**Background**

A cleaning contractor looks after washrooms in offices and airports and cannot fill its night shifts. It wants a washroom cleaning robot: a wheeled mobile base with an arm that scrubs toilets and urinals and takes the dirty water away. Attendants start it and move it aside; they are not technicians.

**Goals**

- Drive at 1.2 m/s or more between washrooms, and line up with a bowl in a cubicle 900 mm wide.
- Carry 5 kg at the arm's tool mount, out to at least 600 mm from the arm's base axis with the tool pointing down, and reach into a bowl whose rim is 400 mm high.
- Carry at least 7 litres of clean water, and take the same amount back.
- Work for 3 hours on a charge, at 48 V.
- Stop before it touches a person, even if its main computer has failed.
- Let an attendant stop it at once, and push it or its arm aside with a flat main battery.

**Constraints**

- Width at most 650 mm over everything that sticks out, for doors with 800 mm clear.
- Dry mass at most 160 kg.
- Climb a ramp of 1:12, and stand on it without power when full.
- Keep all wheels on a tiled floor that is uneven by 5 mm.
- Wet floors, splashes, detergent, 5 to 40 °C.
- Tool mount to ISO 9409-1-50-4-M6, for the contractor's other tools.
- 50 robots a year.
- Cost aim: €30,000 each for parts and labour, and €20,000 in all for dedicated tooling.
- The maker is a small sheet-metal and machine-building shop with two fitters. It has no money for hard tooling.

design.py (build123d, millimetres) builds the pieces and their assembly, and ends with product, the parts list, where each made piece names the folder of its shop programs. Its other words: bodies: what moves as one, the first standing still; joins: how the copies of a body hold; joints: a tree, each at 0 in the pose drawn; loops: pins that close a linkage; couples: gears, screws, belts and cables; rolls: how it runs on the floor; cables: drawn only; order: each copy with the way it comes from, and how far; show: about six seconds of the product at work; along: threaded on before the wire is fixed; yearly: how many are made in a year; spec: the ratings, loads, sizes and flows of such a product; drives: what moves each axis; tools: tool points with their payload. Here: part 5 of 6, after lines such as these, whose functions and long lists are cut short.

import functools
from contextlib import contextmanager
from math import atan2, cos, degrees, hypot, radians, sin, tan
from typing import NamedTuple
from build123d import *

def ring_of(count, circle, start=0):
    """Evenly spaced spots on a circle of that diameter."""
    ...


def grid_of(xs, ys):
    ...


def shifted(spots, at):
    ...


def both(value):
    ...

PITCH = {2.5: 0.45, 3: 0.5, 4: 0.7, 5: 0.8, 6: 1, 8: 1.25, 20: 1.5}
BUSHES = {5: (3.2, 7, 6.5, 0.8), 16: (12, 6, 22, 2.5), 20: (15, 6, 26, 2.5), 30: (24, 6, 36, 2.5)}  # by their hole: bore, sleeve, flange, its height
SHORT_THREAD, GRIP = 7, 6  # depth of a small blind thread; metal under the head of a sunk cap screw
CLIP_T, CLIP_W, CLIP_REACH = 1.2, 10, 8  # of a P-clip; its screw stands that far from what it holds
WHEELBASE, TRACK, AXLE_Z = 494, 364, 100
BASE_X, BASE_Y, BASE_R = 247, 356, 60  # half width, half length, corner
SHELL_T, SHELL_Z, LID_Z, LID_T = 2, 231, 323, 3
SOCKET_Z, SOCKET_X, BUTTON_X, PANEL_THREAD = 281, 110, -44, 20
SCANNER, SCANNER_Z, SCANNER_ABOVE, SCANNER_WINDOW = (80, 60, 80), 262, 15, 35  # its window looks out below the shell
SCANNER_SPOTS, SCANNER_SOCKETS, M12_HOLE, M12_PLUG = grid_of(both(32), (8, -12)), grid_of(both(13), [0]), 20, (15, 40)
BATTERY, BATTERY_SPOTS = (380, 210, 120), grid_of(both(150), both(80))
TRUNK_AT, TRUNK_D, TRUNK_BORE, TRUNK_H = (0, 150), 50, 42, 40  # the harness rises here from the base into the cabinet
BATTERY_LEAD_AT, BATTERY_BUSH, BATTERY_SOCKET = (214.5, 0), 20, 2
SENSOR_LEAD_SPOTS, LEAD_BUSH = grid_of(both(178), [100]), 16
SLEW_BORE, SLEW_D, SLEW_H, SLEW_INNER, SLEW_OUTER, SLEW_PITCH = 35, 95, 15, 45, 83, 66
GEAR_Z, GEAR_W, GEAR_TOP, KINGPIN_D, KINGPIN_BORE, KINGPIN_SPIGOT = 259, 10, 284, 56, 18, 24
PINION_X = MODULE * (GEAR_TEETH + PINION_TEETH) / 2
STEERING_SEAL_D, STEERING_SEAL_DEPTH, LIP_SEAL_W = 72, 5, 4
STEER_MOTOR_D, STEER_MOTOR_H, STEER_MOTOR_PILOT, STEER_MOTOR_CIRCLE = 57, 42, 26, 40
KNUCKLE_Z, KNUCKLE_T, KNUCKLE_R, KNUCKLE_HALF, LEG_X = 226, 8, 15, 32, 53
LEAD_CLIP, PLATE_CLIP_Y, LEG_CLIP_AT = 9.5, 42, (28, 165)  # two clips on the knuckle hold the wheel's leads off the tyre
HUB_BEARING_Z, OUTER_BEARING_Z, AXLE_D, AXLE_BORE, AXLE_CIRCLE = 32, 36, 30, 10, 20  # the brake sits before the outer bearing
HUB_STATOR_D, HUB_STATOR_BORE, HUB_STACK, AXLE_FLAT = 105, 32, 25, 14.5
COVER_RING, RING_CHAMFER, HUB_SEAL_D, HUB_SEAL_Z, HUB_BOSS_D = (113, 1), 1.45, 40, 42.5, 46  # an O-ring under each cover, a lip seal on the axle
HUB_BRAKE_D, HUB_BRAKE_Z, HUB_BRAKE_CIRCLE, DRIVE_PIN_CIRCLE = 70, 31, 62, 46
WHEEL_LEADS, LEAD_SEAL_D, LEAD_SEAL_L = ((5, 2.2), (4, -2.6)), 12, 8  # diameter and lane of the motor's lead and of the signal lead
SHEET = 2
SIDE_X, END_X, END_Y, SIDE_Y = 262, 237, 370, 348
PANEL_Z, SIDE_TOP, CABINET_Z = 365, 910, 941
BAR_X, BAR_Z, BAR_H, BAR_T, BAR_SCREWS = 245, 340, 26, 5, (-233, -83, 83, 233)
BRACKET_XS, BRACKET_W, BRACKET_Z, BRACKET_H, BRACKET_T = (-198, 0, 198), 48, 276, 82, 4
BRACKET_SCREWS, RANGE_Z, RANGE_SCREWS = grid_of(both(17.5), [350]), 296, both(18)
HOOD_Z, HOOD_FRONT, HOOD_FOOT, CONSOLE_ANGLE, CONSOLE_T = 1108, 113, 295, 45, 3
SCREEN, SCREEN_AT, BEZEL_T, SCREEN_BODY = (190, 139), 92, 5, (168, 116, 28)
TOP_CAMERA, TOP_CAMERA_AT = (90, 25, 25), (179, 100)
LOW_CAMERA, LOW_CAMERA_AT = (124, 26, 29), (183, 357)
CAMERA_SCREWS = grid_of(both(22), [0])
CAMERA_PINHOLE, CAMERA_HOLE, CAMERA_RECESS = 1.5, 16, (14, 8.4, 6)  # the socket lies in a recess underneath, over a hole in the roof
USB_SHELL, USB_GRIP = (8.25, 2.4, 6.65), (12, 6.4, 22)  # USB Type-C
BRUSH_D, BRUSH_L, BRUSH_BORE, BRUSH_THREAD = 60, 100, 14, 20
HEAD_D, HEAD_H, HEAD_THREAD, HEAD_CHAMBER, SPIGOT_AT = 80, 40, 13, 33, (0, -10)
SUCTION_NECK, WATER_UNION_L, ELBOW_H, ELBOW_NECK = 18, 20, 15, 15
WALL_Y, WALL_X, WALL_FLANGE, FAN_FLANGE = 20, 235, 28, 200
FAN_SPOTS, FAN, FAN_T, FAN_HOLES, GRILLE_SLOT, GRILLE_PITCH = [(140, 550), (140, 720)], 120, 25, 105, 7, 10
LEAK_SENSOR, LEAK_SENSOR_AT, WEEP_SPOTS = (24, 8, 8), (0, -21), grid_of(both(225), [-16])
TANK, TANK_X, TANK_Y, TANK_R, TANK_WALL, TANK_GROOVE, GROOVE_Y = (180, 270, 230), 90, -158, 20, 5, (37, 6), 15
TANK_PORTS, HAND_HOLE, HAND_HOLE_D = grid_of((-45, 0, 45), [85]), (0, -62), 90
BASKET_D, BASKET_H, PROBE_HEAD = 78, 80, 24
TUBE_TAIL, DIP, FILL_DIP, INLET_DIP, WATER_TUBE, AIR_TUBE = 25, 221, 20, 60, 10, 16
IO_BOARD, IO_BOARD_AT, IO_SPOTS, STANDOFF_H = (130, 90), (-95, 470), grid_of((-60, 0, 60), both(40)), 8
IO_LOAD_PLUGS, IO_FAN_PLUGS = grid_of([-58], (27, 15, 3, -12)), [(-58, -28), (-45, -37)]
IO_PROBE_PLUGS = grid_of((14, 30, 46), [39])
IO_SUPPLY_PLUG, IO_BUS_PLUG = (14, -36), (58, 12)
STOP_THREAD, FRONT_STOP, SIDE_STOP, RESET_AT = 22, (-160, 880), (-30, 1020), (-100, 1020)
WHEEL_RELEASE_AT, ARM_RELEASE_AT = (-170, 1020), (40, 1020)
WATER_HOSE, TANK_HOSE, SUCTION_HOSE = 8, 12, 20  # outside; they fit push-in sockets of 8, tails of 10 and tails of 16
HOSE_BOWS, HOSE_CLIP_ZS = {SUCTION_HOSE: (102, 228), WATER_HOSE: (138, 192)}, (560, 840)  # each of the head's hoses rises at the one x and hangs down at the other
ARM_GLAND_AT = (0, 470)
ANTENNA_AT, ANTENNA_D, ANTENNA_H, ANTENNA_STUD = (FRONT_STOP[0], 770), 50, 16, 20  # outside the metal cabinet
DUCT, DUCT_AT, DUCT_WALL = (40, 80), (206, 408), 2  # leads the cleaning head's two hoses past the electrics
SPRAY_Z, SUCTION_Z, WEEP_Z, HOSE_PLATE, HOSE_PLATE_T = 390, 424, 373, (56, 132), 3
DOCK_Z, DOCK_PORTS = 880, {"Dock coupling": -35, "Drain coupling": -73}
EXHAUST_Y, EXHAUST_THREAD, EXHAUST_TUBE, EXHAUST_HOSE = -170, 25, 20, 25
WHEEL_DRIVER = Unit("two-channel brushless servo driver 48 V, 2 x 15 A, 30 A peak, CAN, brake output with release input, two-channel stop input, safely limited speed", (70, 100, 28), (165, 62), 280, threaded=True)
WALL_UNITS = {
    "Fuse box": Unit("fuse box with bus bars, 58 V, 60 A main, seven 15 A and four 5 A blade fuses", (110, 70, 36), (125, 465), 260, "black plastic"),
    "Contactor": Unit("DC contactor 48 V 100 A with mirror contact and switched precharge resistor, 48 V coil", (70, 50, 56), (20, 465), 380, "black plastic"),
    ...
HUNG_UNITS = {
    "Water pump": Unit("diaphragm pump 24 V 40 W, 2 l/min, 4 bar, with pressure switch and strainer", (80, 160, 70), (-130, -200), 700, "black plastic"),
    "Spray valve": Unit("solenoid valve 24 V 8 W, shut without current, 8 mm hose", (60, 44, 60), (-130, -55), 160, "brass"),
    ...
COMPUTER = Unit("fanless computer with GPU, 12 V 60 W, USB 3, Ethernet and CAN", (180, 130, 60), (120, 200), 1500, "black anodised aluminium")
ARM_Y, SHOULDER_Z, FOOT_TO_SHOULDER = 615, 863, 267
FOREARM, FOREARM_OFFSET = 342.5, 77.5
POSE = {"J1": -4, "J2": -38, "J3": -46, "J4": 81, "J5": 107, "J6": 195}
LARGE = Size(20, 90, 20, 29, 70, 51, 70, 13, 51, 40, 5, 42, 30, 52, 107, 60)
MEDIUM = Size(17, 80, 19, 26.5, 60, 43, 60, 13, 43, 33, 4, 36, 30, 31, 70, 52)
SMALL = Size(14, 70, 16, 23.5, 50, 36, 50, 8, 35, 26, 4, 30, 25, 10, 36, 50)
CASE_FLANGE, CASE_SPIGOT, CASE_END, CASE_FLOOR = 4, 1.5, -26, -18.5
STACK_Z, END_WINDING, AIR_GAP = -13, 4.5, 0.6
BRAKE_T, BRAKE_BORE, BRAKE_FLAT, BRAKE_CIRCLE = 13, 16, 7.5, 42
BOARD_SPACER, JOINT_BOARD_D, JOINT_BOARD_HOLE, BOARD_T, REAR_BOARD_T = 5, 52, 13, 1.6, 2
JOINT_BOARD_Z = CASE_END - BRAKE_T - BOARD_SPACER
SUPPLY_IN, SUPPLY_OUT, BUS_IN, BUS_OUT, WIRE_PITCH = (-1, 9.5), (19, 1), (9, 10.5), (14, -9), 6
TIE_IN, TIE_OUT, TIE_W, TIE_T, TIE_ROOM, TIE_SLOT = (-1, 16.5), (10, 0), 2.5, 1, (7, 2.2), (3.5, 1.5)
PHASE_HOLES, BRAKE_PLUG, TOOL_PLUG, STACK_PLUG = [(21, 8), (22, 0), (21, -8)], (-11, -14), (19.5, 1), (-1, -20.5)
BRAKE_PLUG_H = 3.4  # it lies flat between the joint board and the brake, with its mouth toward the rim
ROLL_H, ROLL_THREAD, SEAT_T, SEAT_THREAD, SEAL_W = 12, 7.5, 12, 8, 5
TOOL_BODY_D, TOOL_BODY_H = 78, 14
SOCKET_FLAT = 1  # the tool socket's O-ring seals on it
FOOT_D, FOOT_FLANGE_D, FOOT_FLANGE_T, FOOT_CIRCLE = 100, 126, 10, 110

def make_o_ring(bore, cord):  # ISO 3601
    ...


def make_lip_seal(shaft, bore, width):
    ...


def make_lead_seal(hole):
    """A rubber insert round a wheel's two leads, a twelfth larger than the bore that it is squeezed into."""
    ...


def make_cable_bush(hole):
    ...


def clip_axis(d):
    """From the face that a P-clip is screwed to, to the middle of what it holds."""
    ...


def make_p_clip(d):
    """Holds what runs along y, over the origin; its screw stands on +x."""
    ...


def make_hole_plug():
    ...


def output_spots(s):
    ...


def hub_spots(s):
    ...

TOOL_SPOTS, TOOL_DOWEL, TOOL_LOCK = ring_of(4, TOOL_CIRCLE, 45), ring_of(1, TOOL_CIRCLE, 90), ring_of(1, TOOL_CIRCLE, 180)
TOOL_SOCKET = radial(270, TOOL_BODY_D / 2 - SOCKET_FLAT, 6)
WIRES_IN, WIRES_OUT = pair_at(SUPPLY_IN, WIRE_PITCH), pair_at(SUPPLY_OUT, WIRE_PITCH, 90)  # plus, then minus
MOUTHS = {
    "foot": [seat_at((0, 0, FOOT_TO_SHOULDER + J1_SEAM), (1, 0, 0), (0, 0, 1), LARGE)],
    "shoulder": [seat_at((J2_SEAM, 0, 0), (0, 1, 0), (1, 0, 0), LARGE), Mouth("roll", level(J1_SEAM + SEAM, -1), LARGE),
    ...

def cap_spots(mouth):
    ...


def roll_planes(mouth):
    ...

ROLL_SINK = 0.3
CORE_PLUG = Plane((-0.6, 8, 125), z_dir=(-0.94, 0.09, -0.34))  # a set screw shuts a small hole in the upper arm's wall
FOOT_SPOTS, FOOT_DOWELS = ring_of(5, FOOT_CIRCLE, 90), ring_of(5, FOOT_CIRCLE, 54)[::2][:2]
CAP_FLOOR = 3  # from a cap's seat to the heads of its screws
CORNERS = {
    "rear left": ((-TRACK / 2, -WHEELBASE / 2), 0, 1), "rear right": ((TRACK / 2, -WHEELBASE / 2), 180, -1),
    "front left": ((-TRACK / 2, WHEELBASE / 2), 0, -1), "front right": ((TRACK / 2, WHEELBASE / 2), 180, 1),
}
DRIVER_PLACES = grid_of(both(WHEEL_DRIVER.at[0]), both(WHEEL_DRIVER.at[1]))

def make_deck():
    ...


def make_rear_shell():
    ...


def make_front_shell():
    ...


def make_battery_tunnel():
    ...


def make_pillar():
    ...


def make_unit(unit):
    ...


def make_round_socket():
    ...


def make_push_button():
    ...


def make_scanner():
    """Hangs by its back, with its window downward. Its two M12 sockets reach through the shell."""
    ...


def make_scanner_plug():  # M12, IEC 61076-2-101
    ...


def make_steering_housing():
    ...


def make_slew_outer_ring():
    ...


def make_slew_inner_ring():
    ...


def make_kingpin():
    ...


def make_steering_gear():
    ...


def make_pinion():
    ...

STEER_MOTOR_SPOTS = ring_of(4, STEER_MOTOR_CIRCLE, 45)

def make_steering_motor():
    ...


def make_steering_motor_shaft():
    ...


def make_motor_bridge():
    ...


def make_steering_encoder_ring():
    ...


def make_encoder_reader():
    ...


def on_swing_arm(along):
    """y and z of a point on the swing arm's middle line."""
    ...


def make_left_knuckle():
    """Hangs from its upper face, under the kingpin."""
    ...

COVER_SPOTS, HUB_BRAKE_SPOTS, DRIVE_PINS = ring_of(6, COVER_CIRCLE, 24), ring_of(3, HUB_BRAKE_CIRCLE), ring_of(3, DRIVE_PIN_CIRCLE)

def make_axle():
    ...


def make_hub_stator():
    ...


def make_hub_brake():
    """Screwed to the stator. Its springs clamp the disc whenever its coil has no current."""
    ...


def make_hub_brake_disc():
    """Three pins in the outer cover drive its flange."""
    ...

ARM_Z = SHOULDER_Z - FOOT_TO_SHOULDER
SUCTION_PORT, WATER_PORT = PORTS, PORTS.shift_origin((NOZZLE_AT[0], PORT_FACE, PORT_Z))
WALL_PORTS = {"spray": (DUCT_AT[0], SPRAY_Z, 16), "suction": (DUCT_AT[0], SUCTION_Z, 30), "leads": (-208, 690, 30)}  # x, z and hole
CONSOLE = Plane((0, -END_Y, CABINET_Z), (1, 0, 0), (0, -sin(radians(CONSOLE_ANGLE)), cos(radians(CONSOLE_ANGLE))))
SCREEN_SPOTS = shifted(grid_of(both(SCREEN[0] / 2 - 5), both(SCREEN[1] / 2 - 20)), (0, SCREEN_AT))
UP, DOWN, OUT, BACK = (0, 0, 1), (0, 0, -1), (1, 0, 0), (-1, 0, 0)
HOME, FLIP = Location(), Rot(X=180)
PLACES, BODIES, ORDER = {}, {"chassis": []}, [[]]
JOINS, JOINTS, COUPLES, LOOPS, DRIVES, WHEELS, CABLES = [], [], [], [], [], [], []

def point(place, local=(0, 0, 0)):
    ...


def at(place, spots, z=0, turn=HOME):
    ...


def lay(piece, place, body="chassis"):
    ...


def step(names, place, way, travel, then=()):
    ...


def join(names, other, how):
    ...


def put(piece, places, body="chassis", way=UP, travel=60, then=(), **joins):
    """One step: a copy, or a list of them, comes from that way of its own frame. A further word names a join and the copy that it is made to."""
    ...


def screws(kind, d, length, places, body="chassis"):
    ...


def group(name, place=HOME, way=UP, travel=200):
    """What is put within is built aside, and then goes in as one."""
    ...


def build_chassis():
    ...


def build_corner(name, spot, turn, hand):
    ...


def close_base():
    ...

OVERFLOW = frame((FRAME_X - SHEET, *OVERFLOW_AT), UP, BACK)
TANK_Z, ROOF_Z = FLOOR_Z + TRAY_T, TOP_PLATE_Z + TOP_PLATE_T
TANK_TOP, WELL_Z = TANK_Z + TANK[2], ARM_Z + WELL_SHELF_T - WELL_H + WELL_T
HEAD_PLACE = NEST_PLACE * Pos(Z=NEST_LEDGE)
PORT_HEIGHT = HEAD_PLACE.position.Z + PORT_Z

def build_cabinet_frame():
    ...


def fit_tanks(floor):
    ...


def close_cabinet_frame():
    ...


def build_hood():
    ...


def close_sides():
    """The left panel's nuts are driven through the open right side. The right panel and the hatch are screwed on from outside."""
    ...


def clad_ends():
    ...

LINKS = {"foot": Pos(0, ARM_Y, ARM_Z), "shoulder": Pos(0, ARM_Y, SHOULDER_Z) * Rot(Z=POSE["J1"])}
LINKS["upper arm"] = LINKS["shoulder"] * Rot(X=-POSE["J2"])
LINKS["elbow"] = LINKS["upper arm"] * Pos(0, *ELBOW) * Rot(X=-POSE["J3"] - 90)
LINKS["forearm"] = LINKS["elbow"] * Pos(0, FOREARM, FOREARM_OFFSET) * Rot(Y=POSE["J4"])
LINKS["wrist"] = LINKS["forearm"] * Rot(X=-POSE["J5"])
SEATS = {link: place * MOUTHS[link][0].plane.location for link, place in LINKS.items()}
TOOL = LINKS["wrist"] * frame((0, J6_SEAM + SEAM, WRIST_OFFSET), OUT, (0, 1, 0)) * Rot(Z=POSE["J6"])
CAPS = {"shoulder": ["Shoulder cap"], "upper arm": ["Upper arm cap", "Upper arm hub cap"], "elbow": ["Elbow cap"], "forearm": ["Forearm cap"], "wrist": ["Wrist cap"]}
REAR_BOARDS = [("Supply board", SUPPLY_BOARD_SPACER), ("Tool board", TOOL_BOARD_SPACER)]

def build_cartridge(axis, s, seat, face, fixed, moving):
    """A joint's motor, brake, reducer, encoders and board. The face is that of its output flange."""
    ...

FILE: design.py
def build_arm():
    casting, fixed = put("Arm foot", LINKS["foot"]), "chassis"
    screws("Cap screw", 5, 20, at(LINKS["foot"], FOOT_SPOTS, FOOT_FLANGE_T))
    names = list(LINKS)
    for axis, link, moving in zip(POSE, names, names[1:] + ["tool flange"]):
        s, mouth = MOUTHS[link][0].size, MOUTHS[moving][1] if moving in MOUTHS else None
        face = LINKS[moving] * mouth.plane.location * FLIP if mouth else TOOL
        join(build_cartridge(axis, s, SEATS[link], face, fixed, moving), casting, "press")
        if not mouth:
            with group("tool flange", face, travel=60):
                flange = put("Tool flange", face, moving)
                put("Lock pin", at(face, TOOL_LOCK), moving, DOWN, 25, press=flange)
        elif mouth.kind == "roll":
            put(f"Roll disc {s.frame}", face, moving)
        else:
            casting = lay(moving.capitalize(), LINKS[moving], moving)
            step([casting], face, UP, 20)
        screws("Cap screw", s.hub_screw, 12, at(face, hub_spots(s), GRIP), moving)
        if mouth and mouth.kind == "roll":
            casting = lay(moving.capitalize(), LINKS[moving], moving)
            step([casting], face, UP, 20)
            for side in roll_planes(mouth):
                screws("Sunk screw", 3, 12, LINKS[moving] * side.offset(-ROLL_SINK).location, moving)
        fixed = moving
    put("Tool socket", TOOL * TOOL_SOCKET.location, "tool flange", travel=10)
    put("Set screw M3x3", LINKS["upper arm"] * CORE_PLUG.location, "upper arm", travel=10)
    for link, caps in CAPS.items():
        for piece, mouth in zip(caps, MOUTHS[link][2:]):
            opening = LINKS[link] * mouth.plane.location
            put(f"Gasket {2 * mouth.radius}", opening, link, travel=25)
            step([lay(piece, LINKS[link], link)], opening, UP, 25)
            screws("Cap screw", 2.5, 8, at(opening, cap_spots(mouth), CAP_FLOOR), link)


build_chassis()
for corner_name, corner_place in CORNERS.items():
    build_corner(corner_name, *corner_place)
close_base()
cabinet_floor = build_cabinet_frame()
clad_ends()
fit_tanks(cabinet_floor)
close_cabinet_frame()
build_hood()
close_sides()
build_arm()


# ---------------------------------------------------------------- cables and hoses


def carried(body, place, *spots):
    return [(body, (place * Pos(*spot)).position) for spot in spots]


def fixed(*spots):
    return carried("chassis", HOME, *spots)


def cable(d, corners, finish="black rubber"):
    """Runs straight from corner to corner, and round each at more than three diameters."""
    runs = [(b - a).normalized() for (_, a), (_, b) in zip(corners, corners[1:])]
    stations = [(*corners[0], runs[0])]
    for (body, corner), before, after in zip(corners[1:], runs, runs[1:]):
        lead = max(3.15 * d * tan(radians(before.get_angle(after)) / 2), 0.5)
        stations += [(body, corner - before * lead, before), (body, corner + after * lead, after)]
    stations.append((*corners[-1], runs[-1]))
    CABLES.append({"d": d, "finish": finish, "through": [[body, point(Pos(spot)), point(Pos(way))] for body, spot, way in stations]})

def wire_corner(name, spot, turn, hand):
    corner, steer, swing = Pos(*spot) * Rot(Z=turn), f"{name} steering", f"{name} swing"
    seen = lambda body, *spots: carried(body, corner, *((x, hand * y, z) for x, y, z in spots))
    driver_x, driver_y = TRACK / 2 - WHEEL_DRIVER.at[0], WHEELBASE / 2 - WHEEL_DRIVER.at[1] - WHEEL_DRIVER.size[1] / 2
    low, leg_x = KNUCKLE_Z - KNUCKLE_T - clip_axis(LEAD_CLIP), LEG_X + clip_axis(LEAD_CLIP)
    for d, lane in WHEEL_LEADS:
        over_the_gear = seen("chassis", (lane, driver_y, 256), (lane, 108, 256), (lane, 70, 304), (lane, 0, 304))
        leg_y, past_the_clip = LEG_CLIP_AT[0] - lane, PLATE_CLIP_Y + 23 - lane
        through_the_clips = seen(steer, (lane, 0, low + 2.5), (lane, PLATE_CLIP_Y - 8, low), (lane, past_the_clip, low), (leg_x, past_the_clip, low), (leg_x, leg_y, 186), (leg_x, leg_y, 148))
        cable(d, over_the_gear + through_the_clips + seen(swing, (89, 18 - lane, 138), (89, *on_swing_arm(-lane)), (22 - lane, *on_swing_arm(-lane)), (22 - lane, *on_swing_arm(38))))
    cable(4, seen("chassis", (driver_x + 20, driver_y, 256), (driver_x + 20, 112, 256), (42, 80, 310), (PINION_X, 50, 310), (PINION_X, STEER_MOTOR_D / 2, 310)))
    cable(2.5, seen("chassis", (driver_x, driver_y, 256), (driver_x, 112, 256), (driver_x, 70, 283), (26, 40, 283), (26, 13, 283)))


TRUNK_LANES = dict(zip(("plus", "minus", *DRIVER_PLACES, "charge", "bus", "stop", "scanner", "scanner stop", "release"), ring_of(9, TRUNK_BORE - 12) + ring_of(3, 9)))


def trunk(lane, *heights):
    return [(*shifted([TRUNK_LANES[lane]], TRUNK_AT)[0], z) for z in heights]


def wire_base():
    (x, y), socket, behind = BATTERY_LEAD_AT, BATTERY[0] / 2 + BATTERY_SOCKET, 12 - BASE_Y
    fuse = lambda k: [(90 + 14 * k, 40, 400), (90 + 14 * k, 40, 430)]
    for k, (pole, across, finish) in enumerate((("plus", 3.6, "red rubber"), ("minus", -3.6, "black rubber"))):
        cable(7, fixed((socket, across, 178), (x, across, 178), (x, across, 290), *trunk(pole, 290, 400), *fuse(k)), finish)
    for k, (u, v) in enumerate(DRIVER_PLACES, 2):
        side = u / abs(u)
        cable(6, fixed((side * 130, v, 256), (side * 70, v, 256), *trunk((u, v), 256, 400), *fuse(k)), "orange rubber")
    cable(6, fixed((-SOCKET_X, behind, SOCKET_Z), (-SOCKET_X, -325, SOCKET_Z), (-70, -325, SOCKET_Z), *trunk("charge", SOCKET_Z, 430), (40, 135, 590), (40, 52, 590)), "orange rubber")
    cable(3, fixed((BUTTON_X, 26 - BASE_Y, SOCKET_Z), (BUTTON_X, -120, SOCKET_Z), (x - 5.5, y, SOCKET_Z), (x - 5.5, y, 191), (socket, y, 191)))
    # The CAN pair and the stop signal enter at the front left driver, and go on from driver to driver and to the service socket
    cable(4, fixed((-130, 88, 256), (-90, 88, 256), *trunk("bus", 256, 430), (50, 180, 520), (50, 180, 840)), "blue rubber")
    cable(3, fixed((-130, 100, 256), (-90, 100, 256), *trunk("stop", 256, 430), (132, 130, 660), (132, 85, 700), (132, 85, 767)), "yellow rubber")
    for side in both(1):
        cable(4, fixed((side * 150, 12, 256), (side * 150, -12, 256)), "blue rubber")
    cable(4, fixed((-130, -85, 256), (130, -85, 256)), "blue rubber")
    cable(4, fixed((SOCKET_X, behind, SOCKET_Z), (SOCKET_X, -330, SOCKET_Z), (70, -330, SOCKET_Z), (70, -100, 256), (130, -100, 256)), "blue rubber")
    # The scanner's Ethernet goes to the router; its supply, safe outputs and field inputs to the safety relay
    ends = [(110, 120, 570), (110, 52, 570)], [(175, 150, 690), (175, 150, 805), (175, 92, 805)]
    for (x, _), lane, end, finish in zip(SCANNER_SOCKETS, ("scanner", "scanner stop"), ends, ("blue rubber", "yellow rubber")):
        cable(5, fixed((-x, BASE_Y - SHELL_T - M12_PLUG[1], SCANNER_Z), (-x, 250, SCANNER_Z), *trunk(lane, SCANNER_Z, 430), *end), finish)


def io_plug(spot):
    return IO_BOARD_AT[0] + spot[0], 40, IO_BOARD_AT[1] - spot[1]


def wire_cabinet():
    # Battery bus, the two contactors in a row, drive bus; and the charge relay
    cable(7, fixed((70, 40, 450), (55, 40, 450)), "red rubber")
    cable(7, fixed((20, 50, 490), (20, 50, 500)), "red rubber")
    cable(7, fixed((30, 78, 525), (30, 105, 525), (95, 105, 480), (95, 58, 480)), "red rubber")
    cable(5, fixed((60, 35, 570), (62, 35, 518), (95, 35, 518), (95, 35, 500)), "orange rubber")
    # From the fuses to the 24 V converter, the arm controller, the 12 V converter, the safety relay's contacts, and the control converter that feeds the relay
    cable(6, fixed((110, 58, 485), (110, 122, 485), (-20, 122, 600), (-20, 67, 600)), "orange rubber")
    cable(6, fixed((125, 58, 485), (125, 135, 485), (40, 135, 730), (40, 98, 730)), "orange rubber")
    cable(4, fixed((140, 58, 485), (140, 85, 485), (140, 85, 640), (140, 58, 640)), "orange rubber")
    cable(3, fixed((160, 58, 485), (160, 100, 485), (172, 100, 740), (172, 60, 740), (172, 60, 767)), "orange rubber")
    cable(3, fixed((155, 58, 470), (155, 108, 470), (202, 108, 700), (202, 108, 868), (202, 36, 868), (185, 36, 868)), "orange rubber")
    cable(3, fixed((150, 35, 833), (150, 35, 813)), "red rubber")
    # From the safety relay: to the arm controller's stop input, and to the coil and the mirror contact of each contactor
    cable(4, fixed((112, 60, 767), (112, 60, 735), (70, 60, 735)), "yellow rubber")
    for x, z in (116, 465), (124, 525):
        cable(4, fixed((x, 80, 767), (x, 80, 715), (x, 112, 675), (5, 112, z), (5, 78, z)), "yellow rubber")
    for start, (x, y), lane in ((END_X - 45, *SIDE_STOP), (-20, 125), 135), ((END_X - 26, *RESET_AT), (-35, 135), 150):
        cable(4, fixed(start, (130, *start[1:]), (x, y, 1000), (x, y, lane + 660), (lane, y, lane + 660), (lane, 92, lane + 660)), "yellow rubber")
    cable(4, fixed((FRONT_STOP[0], END_Y - 45, FRONT_STOP[1]), (FRONT_STOP[0], 290, FRONT_STOP[1]), (165, 290, 790), (165, 92, 790)), "yellow rubber")
    cable(3, fixed((122, 92, 805), (122, 150, 805), (122, 150, 840)), "blue rubber")
    # The standby battery is charged from the fuse box, and feeds the two release buttons; their leads go on to the wheel drivers and the arm controller
    cable(3, fixed((105, 58, 470), (105, 160, 470), (140, 300, 700), (140, 300, 840)), "orange rubber")
    to_the_drivers = [(-80, 165, 1000), (-80, 165, 600), *trunk("release", 430, 256), (-90, 76, 256), (-130, 76, 256)]
    for k, ((y, z), onward) in enumerate(((WHEEL_RELEASE_AT, to_the_drivers), (ARM_RELEASE_AT, [(-90, 135, 1000), (-90, 135, 830), (-90, 98, 830)]))):
        x, lane = -55 - 10 * k, 292 + 10 * k
        cable(3, fixed((85, lane, 870), (x, lane, 870), (x, 150, 870), (x, 150, 990), (130, y, z - 3), (END_X - 26, y, z - 3)), "orange rubber")
        cable(3, fixed((END_X - 26, y, z + 3), (130, y, z + 3), *onward), "orange rubber")
    # The computer's supply, Ethernet, CAN, screen and cameras
    cable(3, fixed((125, 40, 620), (125, 40, 610)), "red rubber")
    cable(4, fixed((90, 58, 655), (90, 160, 655), (90, 160, 840)), "red rubber")
    cable(5, fixed((150, 52, 570), (150, 180, 570), (110, 180, 700), (110, 180, 840)), "blue rubber")
    cable(5, fixed((0, 98, 830), (0, 158, 830), (0, 158, 865), (30, 158, 865)), "blue rubber")
    x, y, z = io_plug(IO_BUS_PLUG)
    cable(3, fixed((x, y, z), (x, 200, z), (65, 200, 700), (65, 200, 840)))
    cable(5, carried("chassis", CONSOLE.location, (0, SCREEN_AT, -SCREEN_BODY[2]), (0, SCREEN_AT, -92)) + fixed((-10, 172, 941), (-10, 172, 875), (30, 172, 875)))
    for side in both(1):
        top, low = (side * TOP_CAMERA_AT[0], TOP_CAMERA_AT[1]), (side * LOW_CAMERA_AT[0], LOW_CAMERA_AT[1])
        down = lambda y, z: [(-20, y, z), (-20, y, 875), (30, y, 875)]
        plug = CAMERA_RECESS[2] - USB_GRIP[2]
        cable(4, fixed((*top, HOOD_Z + plug), (*top, 955), *down(195 + 7 * side, 955)))
        cable(4, fixed((*low, CABINET_Z + plug), (*low, 911), (low[0], 300, 911), *down(225 + 7 * side, 911)))
    # The antenna's lead goes to the router
    x, z = ANTENNA_AT
    cable(3, fixed((x, END_Y - ANTENNA_STUD, z), (x, 270, z), (170, 270, 590), (170, 52, 590)))
    # The range sensors' supply and safe outputs go to the safety relay
    for k, x in enumerate(BRACKET_XS):
        rise, port = shifted(SENSOR_LEAD_SPOTS, (2 if x else -2, 0))[x >= 0], 140 + 8 * k
        round_the_rail = [] if x else [(160, -364, 333)]
        up_the_bay = [(*rise, 470), (port, 125, 690)] if x >= 0 else [(*rise, 390), (-60, 210, 390), (port, 210, 390), (port, 210, 690)]
        cable(3, fixed((x, -END_Y - BAR_T - BRACKET_T, RANGE_Z), (x, -364, RANGE_Z), (x, -364, 333), *round_the_rail, (*rise, 333), *up_the_bay, (port, 125, 775), (port, 92, 775)), "yellow rubber")
    # The I/O board's supply and fans
    x, y, z = io_plug(IO_SUPPLY_PLUG)
    cable(8, fixed((x, 67, 600), (x, 100, 600), (x, 100, z), (x, y, z)), "red rubber")
    for spot, (fan_y, fan_z), lane in zip(IO_FAN_PLUGS, FAN_SPOTS, (85, 78)):
        x, y, z = io_plug(spot)
        cable(2.5, fixed((x, y, z), (x, lane, z), (-190, lane, z), (-190, fan_y - 55, fan_z - 30), (FAN_T + SHEET - WALL_X, fan_y - 55, fan_z - 30)))
    # Through the splash wall: water pump, valve, dosing pump, suction motor, the two level probes and the leak sensor
    (port_x, port_z, _), probe_y, probe_z = WALL_PORTS["leads"], TANK_Y + TANK_PORTS[1][1], TANK_TOP + PROBE_HEAD
    leads = [
        (3.5, [(-150, -210, 780), (-150, -210, 830)]), (3.5, [(-145, -40, 780), (-145, -40, 840)]), (3.5, [(-170, -288, 740), (150, -288, 740), (150, -270, 740)]),
        (6, [(-170, -130, 758), (-50, -155, 758), (-50, -155, 780)]), *((3, [(x, -40, 660), (x, probe_y, 660), (x, probe_y, probe_z)]) for x in both(TANK_X)),
        (3, [(0, -12, 640), (0, -14, 420), (*LEAK_SENSOR_AT, TANK_Z + LEAK_SENSOR[2])]),
    ]
    lanes = ring_of(6, 16)
    for (d, end), (dx, dz), plug in zip(leads, [*lanes[:3], (0, 0), *lanes[3:]], IO_LOAD_PLUGS + IO_PROBE_PLUGS):
        x, y, (u, v, w) = port_x + dx, 62 + dz, io_plug(plug)
        cable(d, fixed((u, v, w), (u, 64, w), (x, y, w + 12), (x, y, port_z + dz), (x, -20, port_z + dz), *end))


def lay_hoses():
    """Each hose is clipped onto its tail, or locked in a push-in socket."""
    tail, lane, plate_y = TANK_TOP + TUBE_TAIL, DUCT_AT[0], END_Y + HOSE_PLATE_T
    (pickup, _, fill, overflow), (vacuum, _, drain, inlet) = (shifted([*TANK_PORTS, HAND_HOLE], (x, TANK_Y)) for x in both(TANK_X))
    to_dock = lambda port, x, length: [(x, DOCK_PORTS[port], DOCK_Z), (SIDE_X - length, DOCK_PORTS[port], DOCK_Z)]

    # Clean water, with detergent, through the pump, the valve and the duct
    cable(TANK_HOSE, fixed((*pickup, tail), (*pickup, 700), (-130, -150, 770), (-130, -150, 830)), "blue plastic")
    cable(4, fixed((130, -255, 765), (-110, -255, 765), (-110, -255, 830)), "white plastic")
    cable(WATER_HOSE, fixed((-130, -120, 865), (-130, -77, 865)), "blue plastic")
    cable(WATER_HOSE, fixed((-122, -55, 840), (-122, -55, 800), (-70, -105, 800), (lane, -105, 800), (lane, -105, SPRAY_Z), (lane, plate_y - 20, SPRAY_Z)), "blue plastic")
    # The suction motor draws from the head, through the duct, into the waste tank's basket; it blows out through the right panel
    cable(SUCTION_HOSE, fixed((lane, plate_y - 30, SUCTION_Z), (lane, -60, SUCTION_Z), (lane, -60, 700), (*inlet, 700), (*inlet, tail)), "grey plastic")
    cable(SUCTION_HOSE, fixed((*vacuum, tail), (*vacuum, 690), (25, -225, 710), (25, -225, 780)), "grey plastic")
    cable(EXHAUST_HOSE, fixed((55, EXHAUST_Y, DOCK_Z), (SIDE_X - 30, EXHAUST_Y, DOCK_Z)), "grey plastic")

    def bow(d):
        """Up the front panel in two clips, over, and down through the third."""
        (up, down), y, top = HOSE_BOWS[d], END_Y + clip_axis(d), HOSE_CLIP_ZS[1] + CLIP_W + 3 * d
        return [(up, y, HOSE_CLIP_ZS[0] - 20), (up, y, top), (down, y, top), (down, y, PORT_HEIGHT)]

    # From its last clip each of the head's hoses stretches from 0.25 to 1.2 m, and so stays taut above the bowl and beside the arm; both swivel at the head.
    # The suction hose is a stretch hose, and the water hose is a coil there, drawn straight
    up, y = HOSE_BOWS[SUCTION_HOSE][0], plate_y + ELBOW_H
    neck = carried("chassis", HEAD_PLACE * SUCTION_PORT.location, (0, 0, SUCTION_NECK + 20))
    cable(SUCTION_HOSE, fixed((lane - ELBOW_NECK - 20, y, SUCTION_Z), (up, y, SUCTION_Z), (up, y, 495), *bow(SUCTION_HOSE)) + neck, "grey plastic")
    up, y = HOSE_BOWS[WATER_HOSE][0], plate_y + 48
    union = carried("chassis", HEAD_PLACE * WATER_PORT.location, (0, 0, WATER_UNION_L + 18), (0, 0, WATER_UNION_L))
    cable(WATER_HOSE, fixed((lane, plate_y + 22, SPRAY_Z), (lane, y, SPRAY_Z), (up, y, SPRAY_Z), (up, y, 470), *bow(WATER_HOSE)) + union, "blue plastic")
    # The dock fills the one tank, takes its overflow, and pumps out the other
    cable(TANK_HOSE, fixed((*fill, tail), (*fill, DOCK_Z), *to_dock("Dock coupling", 20, 20)), "blue plastic")
    (x, y, z), crest = point(OVERFLOW, (ELBOW_NECK + 20, 0, ELBOW_H)), tail + 3.2 * SUCTION_HOSE
    cable(SUCTION_HOSE, fixed((*overflow, tail), (*overflow, crest), (20, y, crest), (x, y, crest), (x, y, z)), "grey plastic")
    cable(SUCTION_HOSE, fixed((*drain, tail), *to_dock("Drain coupling", drain[0], 30)), "grey plastic")


ARM_LEADS = [  # diameter, finish, lane in the link; where it leaves one board and its lane in the tie there; its lane in the next board's tie, and where it arrives
    (2.2, "red rubber", (1.3, 1.3), (*WIRES_OUT[0], 0), 2.3, 0, (*WIRES_IN[0], 0)),
    (2.2, "black rubber", (1.3, -1.3), (*WIRES_OUT[1], 0), 0, -2.3, (*WIRES_IN[1], 0)),
    (2, "blue rubber", (-1.4, 0), (BUS_OUT[0] + 2, BUS_OUT[1], 4), -2.3, 2.3, (BUS_IN[0] - 1, BUS_IN[1] - 2, 4)),
]
ARM_WAYS = {  # from the joint before a link to the board of the joint in it
    "shoulder": [(0, 0, -80), (-32, 0, -46)],
    "upper arm": [(84, 0, 0), (86, 0, 62), (47, 0, 114), (41, 4, 148), (25, 14, 186), (-13, 34, 213), (-47, 50, 240)],
    "elbow": [(63, 0, 0), (63, 4, 58), (45, 25, 80), (36, 61, FOREARM_OFFSET)],
    "forearm": [(0, -142, 0), (36, -126, 0), (60, -112, 0), (60, -58, 0)],
    "wrist": [(-53.5, 0, 0), (-55, 0, 48), (-39, -15.5, 72)],
}


def on_rear_board(link, *spots):
    """Spots of a lead that lies on the board behind that link's joint; a third number lifts it."""
    z = JOINT_BOARD_Z - BOARD_T - REAR_BOARDS[link == "wrist"][1] - REAR_BOARD_T - TIE_ROOM[1] / 2
    return carried("chassis" if link == "foot" else link, SEATS[link], *((x, -y, z - sum(rise)) for x, y, *rise in spots))


def wire_arm():
    x, z = ARM_GLAND_AT
    cable(8, fixed((-30, 80, 710), (-30, 80, 670), (x, 250, z), (x, ARM_Y, z), (x, ARM_Y, ARM_Z + 20)) + on_rear_board("foot", SUPPLY_IN))
    names, before_the_tie, in_the_plug = list(LINKS), TIE_OUT[0] + 5.5, JOINT_BOARD_Z + BRAKE_PLUG_H / 2
    for link, following in zip(names, names[1:] + [None]):
        body, seat, s = "chassis" if link == "foot" else link, SEATS[link], MOUTHS[link][0].size
        cable(3, carried(body, seat, (s.lead, 0, STACK_Z - END_WINDING), (s.lead, 0, CASE_END - 4), (*PHASE_HOLES[1], JOINT_BOARD_Z)), "red rubber")
        cable(1.5, carried(body, seat, *((BRAKE_PLUG[0] - out, -BRAKE_PLUG[1], z) for out, z in ((8.5, CASE_END - BRAKE_T), (5.5, in_the_plug), (0, in_the_plug)))))
        for d, finish, (u, v), out, out_lane, in_lane, into in ARM_LEADS if following else []:
            beside = (v, 0, u) if following == "forearm" else (0, u, v) if following != "shoulder" else (v, u, 0)
            way = carried(following, LINKS[following] * Pos(*beside), *ARM_WAYS[following])
            leaving = on_rear_board(link, out, (before_the_tie, out_lane), (0, out_lane))
            arriving = on_rear_board(following, (TIE_IN[0] + in_lane, TIE_IN[1] + 7), (TIE_IN[0] + in_lane, TIE_IN[1] - 4.5), into)
            cable(d, leaving + way + arriving, finish)
    for lane, finish in zip(both(1.2), ("red rubber", "blue rubber")):  # two thin pairs, which twist more freely than one cable
        leaving = on_rear_board("wrist", (TOOL_PLUG[0], lane, 6), (before_the_tie, lane), (0, lane))
        cable(2.2, leaving + carried("tool flange", TOOL, (lane, 0, 6), (lane, 6 + SOCKET_FLAT - TOOL_BODY_D / 2, 6)), finish)


for corner_name, corner_place in CORNERS.items():
    wire_corner(corner_name, *corner_place)
wire_base()
wire_cabinet()
lay_hoses()
wire_arm()


# ---------------------------------------------------------------- pieces

LIGHT, PALE, GREY, DARK, WHITE = "#b2b4be paint", "#a9a9ae paint", "#4e4e56 paint", "#2c2c2e paint", "white paint"
SHEET_ALLOY, BAR_ALLOY, MILD, STAINLESS = "aluminium 5052-H32", "aluminium 6061-T6", "mild steel S235", "stainless steel 304"
SIZES = LARGE, MEDIUM, SMALL

MADE = [
    (MILD, GREY, ["Deck", "Battery tunnel", "Rear shell", "Front shell", "Pillar"]),
    (SHEET_ALLOY, GREY, ["Base lid"]),
    ("steel DC01", PALE, ["Battery door"]),
    ("aluminium 6063-T6", "aluminium", ["Rail", "Post"]),
    ("aluminium 6063-T6", "polished aluminium", ["Vent slat"]),
    ("steel C45", "nickel", ["Kingpin"]),
    ("steel C45", "blackened steel", ["Steering gear", "Pinion"]),
    ("steel C45", "zinc steel", ["Axle"]),
    ("structural steel S355", DARK, ["Left knuckle", "Right knuckle"]),
    (MILD, "zinc steel", ["Rim"]),
    ("aluminium 7075-T6", "#4a4a50 anodised aluminium", ["Swing arm"]),
    (BAR_ALLOY, "#77777f anodised aluminium", ["Outer hub cover", "Inner hub cover"]),
    (BAR_ALLOY, "aluminium", ["Steering housing", "Motor bridge", "Crossbar", "Sensor bracket", "Arm plate", "Gusset", "Tool flange", "Roll disc 20", "Roll disc 17"]),
    (BAR_ALLOY, "black anodised aluminium", ["Handle rose"]),
    (SHEET_ALLOY, "aluminium", ["Floor", "Top plate", "Splash wall", "Vent comb"]),
    (SHEET_ALLOY, DARK, ["Side frame"]),
    (SHEET_ALLOY, "#414143 paint", ["Console"]),
    (SHEET_ALLOY, LIGHT, ["Left panel", "Right panel", "Rear panel", "Front panel", "Hatch", "Hood roof", "Left cheek", "Right cheek"]),
    (BAR_ALLOY, LIGHT, ["Vent frame"]),
    (MILD, "black paint", ["Handle"]),
    (STAINLESS, "stainless steel", ["Tank strap", "Brush well", "Bayonet plate"]),
    ("HDPE", "white plastic", ["Tank", "Drip tray"]),
    ("PA12", LIGHT, ["Visor"]),
    ("aluminium A356", WHITE, ["Arm foot", "Shoulder", "Upper arm", "Elbow", "Forearm", "Wrist"]),
    ("PA12", WHITE, [cap for caps in CAPS.values() for cap in caps]),
    (BAR_ALLOY, "aluminium", [f"{piece} {s.frame}" for piece in ("Motor case", "Centre tube") for s in SIZES]),
    ("aluminium 7075-T6", "aluminium", [f"{piece} {s.frame}" for piece in ("Motor shaft", "Output flange") for s in SIZES]),
    ("FR4", "green plastic", ["Joint board", "I/O board", "Tool board", "Supply board"]),
    ("alloy steel 42CrMo4", "nickel", ["Pivot pin"]),
    (SHEET_ALLOY, "black paint", ["Vent guard"]),
    (BAR_ALLOY, "aluminium", ["Well shelf", "Arm post", "Head body", "Head nest"]),
    ("aluminium 6063-T6", "aluminium", ["Hose duct"]),
    (SHEET_ALLOY, LIGHT, ["Hose plate"]),
    ("silicone", "white rubber", [name for name in sorted(PLACES) if name.startswith("Gasket")]),
]


def thread(d, start, end, male=False, pitch=None):
    return {"male": male, "d": d, "pitch": pitch or PITCH[d], "from": list(start), "to": list(end)}


def threads(spots, d, z0, z1):
    return [thread(d, (x, y, z0), (x, y, z1)) for x, y in spots]


def axial(d, z0, z1, male=False, pitch=None):
    return [thread(d, (0, 0, z0), (0, 0, z1), male, pitch)]


def bought(name, material, finish, grams, cut=None):
    return {"bought": name, "material": material, "finish": finish, "grams": grams, **({"threads": cut} if cut else {})}


STANDARDS = {"Cap screw": "ISO4762", "Button screw": "ISO7380", "Sunk screw": "ISO10642", "Set screw": "ISO4026", "Tapping screw": "TAPPING",
             "Standoff": "STANDOFF", "Clinch nut": "CLINCH", "Dowel": "ISO2338", "Magnet": "MAGNET", "Washer": "ISO7089"}
FASTENERS = {name: {"bought": name.replace(kind, standard)} for name in PLACES for kind, standard in STANDARDS.items() if name.rsplit(" ", 1)[0] == kind}
for name, fastener in FASTENERS.items():  # cap screws are of class 12.9 with a zinc flake coat; those of covers are A2
    if "screw" in name:
        fastener["finish"] = "zinc steel" if name.startswith(("Cap screw", "Set screw")) and "M2.5" not in name else "stainless steel"
FASTENERS |= {
    "Weld stud M5x40": bought("capacitor-discharge weld stud M5 x 40, AlMg3, ISO 13918", "aluminium 5754", "aluminium", 2.2, axial(5, 2, 40, True)),
    "Flange nut M5": bought("serrated flange nut M5, class 8, zinc plated, DIN 6923", "steel", "zinc steel", 2.1, axial(5, 0, 5)),
    "Flange bolt M6x45": bought("hex flange bolt M6 x 45, class 8.8, zinc plated, DIN 6921", "steel", "zinc steel", 13, axial(6, -27, -45, True)),
    "Slot nut": bought("T-slot nut for profile 30, slot 8, M6, slide-in, with spring ball, steel", "mild steel", "zinc steel", 3.5, axial(6, -0.7, -6.5)),
    "Backstop": bought("male-female hexagon standoff M3 x 18 + 8, 5.5 across flats, stainless", "stainless steel", "stainless steel", 3.5, axial(3, 0, -8, True)),
    "Panel nut M20": bought("thin panel nut M20x1.5, hexagon 24, 3 thick, brass", "brass", "nickel", 5.3, axial(PANEL_THREAD, 0, 3, pitch=1.5)),
    "Panel nut M22": bought("thin panel nut M22x1.5, hexagon 27, 3 thick, brass", "brass", "nickel", 6.5, axial(STOP_THREAD, 0, 3, pitch=1.5)),
    "Panel nut M25": bought("thin panel nut M25x1.5, hexagon 30, 3 thick, brass", "brass", "nickel", 7.5, axial(EXHAUST_THREAD, 0, 3, pitch=1.5)),
    "Hole plug": bought("hole plug 8 mm, flat head 11, panel 0.8 to 2.5", "PA6", "black plastic", 0.3) | {"flexible": True},
    "Cable tie": bought("cable tie 2.5 x 100, nylon", "PA66", "white plastic", 0.1) | {"flexible": True},
    "Supply board spacer": bought("aluminium round spacer M3 x 6, plain, outside 6", "aluminium", "aluminium", 0.4),
    "Tool board spacer": bought("aluminium round spacer M3 x 8, plain, outside 6", "aluminium", "aluminium", 0.5),
    "Board spacer": bought("aluminium round spacer M3 x 5, plain, outside 6", "aluminium", "aluminium", 0.3),
    "Guard spacer": bought("aluminium round spacer M3 x 10, plain, outside 6", "aluminium", "aluminium", 0.6),
    "Strut sleeve": bought("hardened steel spacer 8 x 20, plain, outside 12", "hardened steel", "chrome", 9.5),
    "Strut spacer": bought("steel round spacer 8 x 10, plain, outside 16", "steel", "zinc steel", 11),
}

SLEW = "bolted crossed roller bearing 35 x 95 x 15, sealed on both sides, static 22.3 kN"
STEERING_MOTOR = "flat brushless gear motor 48 V 100 W, planetary gearbox 16:1, 5 N m, keyed shaft, Hall sensors"
HUB_MOTOR = "frameless outer-rotor hub motor 113 x 25, bore 32 with a flat, 48 V 350 W, 8 N m, 22 N m peak"
# A ramp of 1:12 pulls at the filled robot with 132 N; the four brakes hold 200 N
HUB_BRAKE = f"spring-applied brake 5 N m, 48 V 6 W, {HUB_BRAKE_D} across, {HUB_BRAKE_Z - HUB_STACK / 2} long, disc with a driving flange"
# The struts are set to 250 N at the front and 150 N at the rear, for wheel loads of 420 and 280 N
STRUT = "spring strut with damper, eyes 12, 112 long, stroke 17, 18 N/mm, settable from 100 to 300 N at mid stroke"
BOUGHT = {
    "Slew bearing outer ring": bought(SLEW, "bearing steel", "ground steel", 371),
    "Slew bearing inner ring": bought(SLEW, "bearing steel", "ground steel", 249, threads(ring_of(8, SLEW_INNER), 4, SLEW_H, 0)),
    "Steering motor": bought(STEERING_MOTOR, "steel", "black paint", 480, threads(STEER_MOTOR_SPOTS, 4, 0, 7)),
    "Steering motor shaft": bought(STEERING_MOTOR, "steel", "ground steel", 30),
    "Steering encoder ring": bought("magnet ring 32 x 41 x 4 with nonius tracks", "ferrite", "black plastic", 10),
    "Steering encoder reader": bought("read head of an absolute magnetic ring encoder, 17 bit, 5 V", "PBT", "black plastic", 5),
    "Hub stator": bought(HUB_MOTOR, "electrical steel and copper", "copper", 1450, threads(HUB_BRAKE_SPOTS, 4, HUB_STACK / 2, HUB_STACK / 2 - 8)),
    "Hub brake": bought(HUB_BRAKE, "steel", "zinc steel", 350),
    "Hub brake disc": bought(HUB_BRAKE, "steel", "blackened steel", 70),
    "Hub seal": bought(f"shaft seal {AXLE_D} x {HUB_SEAL_D} x {LIP_SEAL_W}, single lip", "rubber NBR", "black rubber", 3),
    "Steering seal": bought(f"shaft seal {KINGPIN_D} x {STEERING_SEAL_D} x {LIP_SEAL_W}, single lip", "rubber NBR", "black rubber", 8),
    "Cover ring": {"bought": "ORING {}x{}".format(*COVER_RING), "material": "rubber NBR"},
    "Hub magnets": bought(HUB_MOTOR, "neodymium", "nickel", 210),
    "Hub encoder": bought("magnetic on-axis encoder 16 mm, 14 bit, 5 V", "PBT", "black plastic", 3),
    "Encoder magnet": bought("diametric disc magnet 6 x 3, N35SH, for an on-axis encoder", "neodymium", "nickel", 0.6),
    "Tyre": bought("solid rubber tyre 200 x 64, to be bonded on a rim of 129", "rubber", "black rubber", 1250),
    "Bush": bought("flanged composite bush 18 x 20 x 12, flange 26", "steel, bronze and PTFE", "bronze", 7),
    "Strut": bought(STRUT, "steel", "blackened steel", 130),
    "Strut rod": bought(STRUT, "steel", "chrome", 50),
    "Battery": bought("lithium iron phosphate battery 48 V 24 Ah, 60 A, with fuse, protection board and thermistor", "aluminium case", "black paint", 12000, threads(BATTERY_SPOTS, 6, 0, 10)),
    "Round socket": bought("circular panel socket M20 for the charger, IP67, two poles 60 V 25 A and two pilots, key A", "zinc alloy", "#3c3c3e paint", 35, axial(PANEL_THREAD, 0, -12, True, 1.5)),
    "Service socket": bought("circular panel socket M20 for signals, IP67, eight poles, key B", "zinc alloy", "#3c3c3e paint", 35, axial(PANEL_THREAD, 0, -12, True, 1.5)),
    "Power button": bought("latching panel push button M20, 48 V 2 A", "zinc alloy", "#5a5a60 paint", 40, axial(PANEL_THREAD, 0, -14, True, 1.5)),
    "Reset button": bought("momentary panel push button M20, 48 V 2 A", "zinc alloy", "blue paint", 40, axial(PANEL_THREAD, 0, -14, True, 1.5)),
    "Wheel release": bought("latching panel push button M20, 48 V 2 A, lit while it is on", "zinc alloy", "yellow paint", 40, axial(PANEL_THREAD, 0, -14, True, 1.5)),
    "Arm release": bought("momentary panel push button M20, 48 V 2 A", "zinc alloy", "yellow paint", 40, axial(PANEL_THREAD, 0, -14, True, 1.5)),

    "Stop button": bought("emergency stop button 22 mm, 40 mm head, twist release, 2 NC", "PA6", "red plastic", 60, axial(STOP_THREAD, 0, -13, True, 1.5)),
    "Laser scanner": bought("safety laser scanner, type 3, PL d, 275 degrees, protective field 3 m, two OSSD outputs, field switching, Ethernet, 24 V 4 W", "aluminium", "black paint", 700,
                            threads(SCANNER_SPOTS, 4, 0, 8) + [thread(12, (x, y, -2), (x, y, -10), True, 1) for x, y in SCANNER_SOCKETS]),
    "Scanner plug": bought("M12 plug, straight, IP67, moulded on a 5 mm cable, 30 V 2 A", "TPU and brass", "black plastic", 15, axial(12, 0, 8, pitch=1)),
    "Camera plug": bought("straight Type-C end of a 4 mm USB 3 lead, 3 A, moulded grip 12 x 6.4 x 22", "PVC and steel", "black plastic", 4),
    "Plug bush": bought("push-in rubber bush with one flange, hole 16, oblong bore for a USB-C plug", "rubber EPDM", "black rubber", 1),
    "Range sensor": bought("time-of-flight safety range sensor 2 m, PL d, two OSSD outputs, 24 V 1 W", "aluminium", "aluminium", 45, threads(grid_of(RANGE_SCREWS, [0]), 3, 0, 6)),
    "Top camera": bought("stereo depth camera 90 x 25 x 25, USB 3, 5 V 3 W", "aluminium", "polished aluminium", 75, threads(CAMERA_SCREWS, 3, 0, 6)),
    "Corner camera": bought("stereo depth camera 124 x 26 x 29, USB 3, 5 V 3 W", "aluminium", "polished aluminium", 116, threads(CAMERA_SCREWS, 3, 0, 6)),
    "Screen": bought("panel-mount touch screen 8 inch with gasket, 12 V 8 W, HDMI and USB", "aluminium and glass", "gloss black plastic", 650, threads(SCREEN_SPOTS, 3, 0, 4)),
    "Fan": bought("axial fan 120 x 120 x 25, 24 V 4 W, 135 m3/h", "PBT", "black plastic", 150),
    "Cable gland": bought("cable gland M20x1.5 for 6 to 12 mm", "PA6", "black plastic", 14, axial(PANEL_THREAD, 0, -20, True, 1.5)),
    "Antenna": bought("Wi-Fi puck antenna, IP67, stud M20x1.5, with 1 m of coaxial lead and an RP-SMA plug", "ABS", "black plastic", 60, axial(PANEL_THREAD, 0, -ANTENNA_STUD, True, 1.5)),
    "Water coupling": bought("bulkhead push-in union M20x1.5, 8 mm hose", "acetal", "grey plastic", 20, axial(PANEL_THREAD, 0, -20, True, 1.5)),
    "Suction coupling": bought("bulkhead elbow M20x1.5 with two hose tails 16", "PP", "black plastic", 12, axial(PANEL_THREAD, 0, -10, True, 1.5)),
    "Overflow outlet": bought("bulkhead elbow M20x1.5 with two hose tails 16", "PP", "black plastic", 12, axial(PANEL_THREAD, 0, -10, True, 1.5)),
    "Exhaust outlet": bought("flush bulkhead outlet M25x1.5 with a hose tail 20", "PP", "black plastic", 10, axial(EXHAUST_THREAD, 0, -10, True, 1.5)),
    "Wall seal": bought("self-adhesive soft sealing foam strip 30 x 36, semi-closed cell, 538 long", "foam EPDM", "black foam", 55),
    "Drain coupling": bought("bulkhead quick coupling M20x1.5, shut when parted, hose tail 16", "acetal", "grey plastic", 20, axial(PANEL_THREAD, 0, -10, True, 1.5)),
    "Dock coupling": bought("bulkhead quick coupling M20x1.5, shut when parted, 12 mm hose", "acetal", "grey plastic", 24, axial(PANEL_THREAD, 0, -20, True, 1.5)),
    "Head tail": bought("swivelling hose tail 16 with a thread M20x1.5 and an O-ring", "acetal", "black plastic", 12, axial(BRUSH_THREAD, 0, 1 - HEAD_THREAD, True)),
    "Water union": bought("swivelling push-in union M8 with an O-ring, 8 mm hose", "stainless steel 316", "stainless steel", 16, axial(8, 0, 1 - SHORT_THREAD, True)),
    "Lock pin": bought("spring-loaded locating pin 6, stroke 5, 8 to 15 N, in a plain sleeve 8 x 13", "stainless steel", "stainless steel", 6),
    "Spray nozzle": bought("full cone nozzle M8 with an O-ring and a drip stop, 40 degrees, 0.7 l/min at 3 bar", "stainless steel 316", "stainless steel", 8, axial(8, 0, 1 - SHORT_THREAD, True)),
    "Dip tube": bought("dip tube 10 x 1 with a hose tail, 246 long", "PP", "white plastic", 7),
    "Fill tube": bought("dip tube 10 x 1 with a hose tail, 45 long", "PP", "white plastic", 1.5),
    "Drain tube": bought("dip tube 16 x 1 with a hose tail, 246 long", "PP", "white plastic", 11),
    "Overflow tube": bought("dip tube 16 x 1 with a hose tail, 45 long", "PP", "white plastic", 2),
    "Level probe": bought("capacitive level probe 10 x 217, 24 V, output 0 to 10 V, IP67", "PP", "black plastic", 45),
    "Leak sensor": bought("optical leak sensor 24 V, switching output, IP67", "PP", "black plastic", 5),
    "Tank lid": bought("push-in rubber tank lid for a hand hole of 90, with a bore of 16", "rubber EPDM", "black rubber", 100),
    "Debris basket": bought("strainer basket 78 x 80, mesh 2", "PP", "white plastic", 30),
    "Filter mat": bought("filter mat 180 x 124 x 10, class G3, with an adhesive rim", "foam", "black foam", 6),
    "Suction inlet": bought("dip tube 16 x 1 with a hose tail, 85 long", "PP", "white plastic", 4),
    "Float valve": bought("ball float shut-off for a recovery tank, hose tail 16", "PP", "white plastic", 9),
    "Strap pad": bought("self-adhesive foam tape 30 x 5, 320 long", "foam EPDM", "black foam", 7),
    "Trunk sleeve": bought("rubber duct sleeve for a 50 mm hole, bore 42, 40 high", "rubber EPDM", "black rubber", 28),
    "Brush": bought("bowl brush 60 on a hollow stem M20x1.5, bore 14", "PP", "blue plastic", 60, axial(BRUSH_THREAD, BRUSH_L, BRUSH_L + HEAD_THREAD - 1, True)),
    "Preload washer": bought("wave spring, gap type, four waves, 0.4 thick, 26.8 across and 1.25 high when free, clings in a bore of 26, 130 N at 0.6", "spring steel", "blackened steel", 0.6),
    "Motor encoder ring": bought("diametric ring magnet 15 x 20 x 2", "neodymium", "nickel", 2),
    "Output encoder ring": bought("reflective optical code disc 10 x 26 x 2, absolute track, for iC-PZ2656", "aluminium", "polished aluminium", 2.5),
    "Tool socket": bought("circular panel socket M8 thread, IP67, 4 poles, 24 V 2 A", "brass", "nickel", 12, axial(8, 0, -6, True)),
}
for d, torque, grams in (LARGE.brake, 1.0, 165), (MEDIUM.brake, 0.6, 110), (SMALL.brake, 0.3, 95):
    brake = f"thin spring-applied brake {torque} N m, 24 V 5 W, bore 16 with a flat, {d} x {BRAKE_T}"
    BOUGHT |= {f"Brake {d}": bought(brake, "steel", "zinc steel", grams), f"Brake disc {d}": bought(brake, "steel", "blackened steel", 18)}
for d in LEAD_CLIP, *HOSE_BOWS:
    BOUGHT[f"P-clip {d}"] = bought(f"nylon P-clip for {d} mm, 10 wide, hole for M4", "PA66", "black plastic", d / 12) | {"flexible": True}
for d in LEAD_SEAL_D, KINGPIN_BORE:
    BOUGHT[f"Lead seal {d}"] = bought(f"rubber sealing insert {d} x {LEAD_SEAL_L} for two cables, 5 and 4", "rubber NBR", "black rubber", d / 8)
for d in WATER_TUBE, AIR_TUBE:
    BOUGHT[f"Tank grommet {d}"] = bought(f"rubber tank grommet for a 25 mm hole, bore {d}", "rubber EPDM", "black rubber", 7)
for hole, (bore, *_) in BUSHES.items():
    BOUGHT[f"Cable bush {hole}"] = bought(f"push-in rubber cable bush with one flange, hole {hole}, bore {bore}", "rubber EPDM", "black rubber", hole / 8)
for size, sizes, shares in (6803, "17 x 26 x 5", (2.5, 4.5)), (6003, "17 x 35 x 10, clearance C3", (13, 26)), (6806, "30 x 42 x 7, clearance C3", (7, 17)):
    for ring, grams in zip(("inner", "outer"), shares):
        BOUGHT[f"Bearing {size} {ring} ring"] = bought(f"sealed ball bearing {size}-2RS, {sizes}", "bearing steel", "ground steel", grams)
for name, unit in {"Wheel driver": WHEEL_DRIVER, **WALL_UNITS, **HUNG_UNITS, "Computer": COMPUTER}.items():
    BOUGHT[name] = bought(unit.name, "cased unit", unit.finish, unit.grams, threads(unit.spots, 4, 0, 8) if unit.threaded else None)
for s, torque, (housing, output, wave), (stator, rotor) in zip(SIZES, (0.98, 0.65, 0.25), ((360, 370, 80), (260, 255, 55), (200, 175, 35)), ((245, 93), (177, 70), (85, 33))):
    reducer = f"strain wave reducer, hollow, size {s.frame}, high-torque type, 100:1, {s.rated} N m, {s.peak} N m peak, with crossed roller output bearing"
    motor = f"frameless torque motor {s.stator} x {s.stack}, bore {s.rotor}, {torque} N m, 48 V"
    BOUGHT |= {
        f"Reducer {s.frame}": bought(reducer, "alloy steel", "blackened steel", housing),
        f"Reducer output {s.frame}": bought(reducer, "alloy steel", "ground steel", output, threads(output_spots(s), 3, s.length, s.length - 8)),
        f"Wave generator {s.frame}": bought(reducer, "alloy steel", "ground steel", wave),
        f"Stator {s.frame}": bought(motor, "electrical steel and copper", "copper", stator),
        f"Rotor {s.frame}": bought(motor, "neodymium on steel", "nickel", rotor),
        f"Joint seal {s.frame}": bought(f"shaft seal {s.flange} x {s.outer} x {SEAL_W}, single lip", "rubber NBR", "black rubber", 8),
    }


def folder(name):
    return name.lower().replace("/", "").replace(" ", "_")


PIECES = {name: {"folder": folder(name), "material": material, "finish": finish} for material, finish, names in MADE for name in names} | BOUGHT | FASTENERS


def copies(name, piece):
    return [place * piece for place in PLACES[name]]


if __name__ == "__main__":
    assembly = Compound(children=[
        *copies("Battery tunnel", make_battery_tunnel()),  # Battery tunnel
        *copies("Deck", make_deck()),  # Deck
        *copies("Rear shell", make_rear_shell()),  # Rear shell
        *copies("Front shell", make_front_shell()),  # Front shell
        *copies("Pillar", make_pillar()),  # Pillar
        *copies("Round socket", make_round_socket()),  # Round socket
        *copies("Service socket", make_round_socket()),  # Service socket
        *copies("Power button", make_push_button()),  # Power button
        *copies("Laser scanner", make_scanner()),  # Laser scanner
        *copies("Scanner plug", make_scanner_plug()),  # Scanner plug
        *copies("Hole plug", make_hole_plug()),  # Hole plug
        *copies("Cable bush 20", make_cable_bush(20)),  # Cable bush 20
        *copies("Wheel driver", make_unit(WHEEL_DRIVER)),  # Wheel driver
        *copies("Steering housing", make_steering_housing()),  # Steering housing
        *copies("Slew bearing outer ring", make_slew_outer_ring()),  # Slew bearing outer ring
        *copies("Slew bearing inner ring", make_slew_inner_ring()),  # Slew bearing inner ring
        *copies("Kingpin", make_kingpin()),  # Kingpin
        *copies("Steering seal", make_lip_seal(KINGPIN_D, STEERING_SEAL_D, LIP_SEAL_W)),  # Steering seal
        *copies("Lead seal 18", make_lead_seal(KINGPIN_BORE)),  # Lead seal 18
        *copies("Left knuckle", make_left_knuckle()),  # Left knuckle
        *copies("P-clip 9.5", make_p_clip(LEAD_CLIP)),  # P-clip 9.5
        *copies("Steering gear", make_steering_gear()),  # Steering gear
        *copies("Steering encoder ring", make_steering_encoder_ring()),  # Steering encoder ring
        *copies("Motor bridge", make_motor_bridge()),  # Motor bridge
        *copies("Steering motor", make_steering_motor()),  # Steering motor
        *copies("Steering motor shaft", make_steering_motor_shaft()),  # Steering motor shaft
        *copies("Pinion", make_pinion()),  # Pinion
        *copies("Steering encoder reader", make_encoder_reader()),  # Steering encoder reader
        *copies("Axle", make_axle()),  # Axle
        *copies("Hub stator", make_hub_stator()),  # Hub stator
        *copies("Hub brake", make_hub_brake()),  # Hub brake
        *copies("Hub brake disc", make_hub_brake_disc()),  # Hub brake disc
        *copies("Hub seal", make_lip_seal(AXLE_D, HUB_SEAL_D, LIP_SEAL_W)),  # Hub seal
        *copies("Cover ring", make_o_ring(*COVER_RING)),  # Cover ring
        *copies("Lead seal 12", make_lead_seal(LEAD_SEAL_D)),  # Lead seal 12
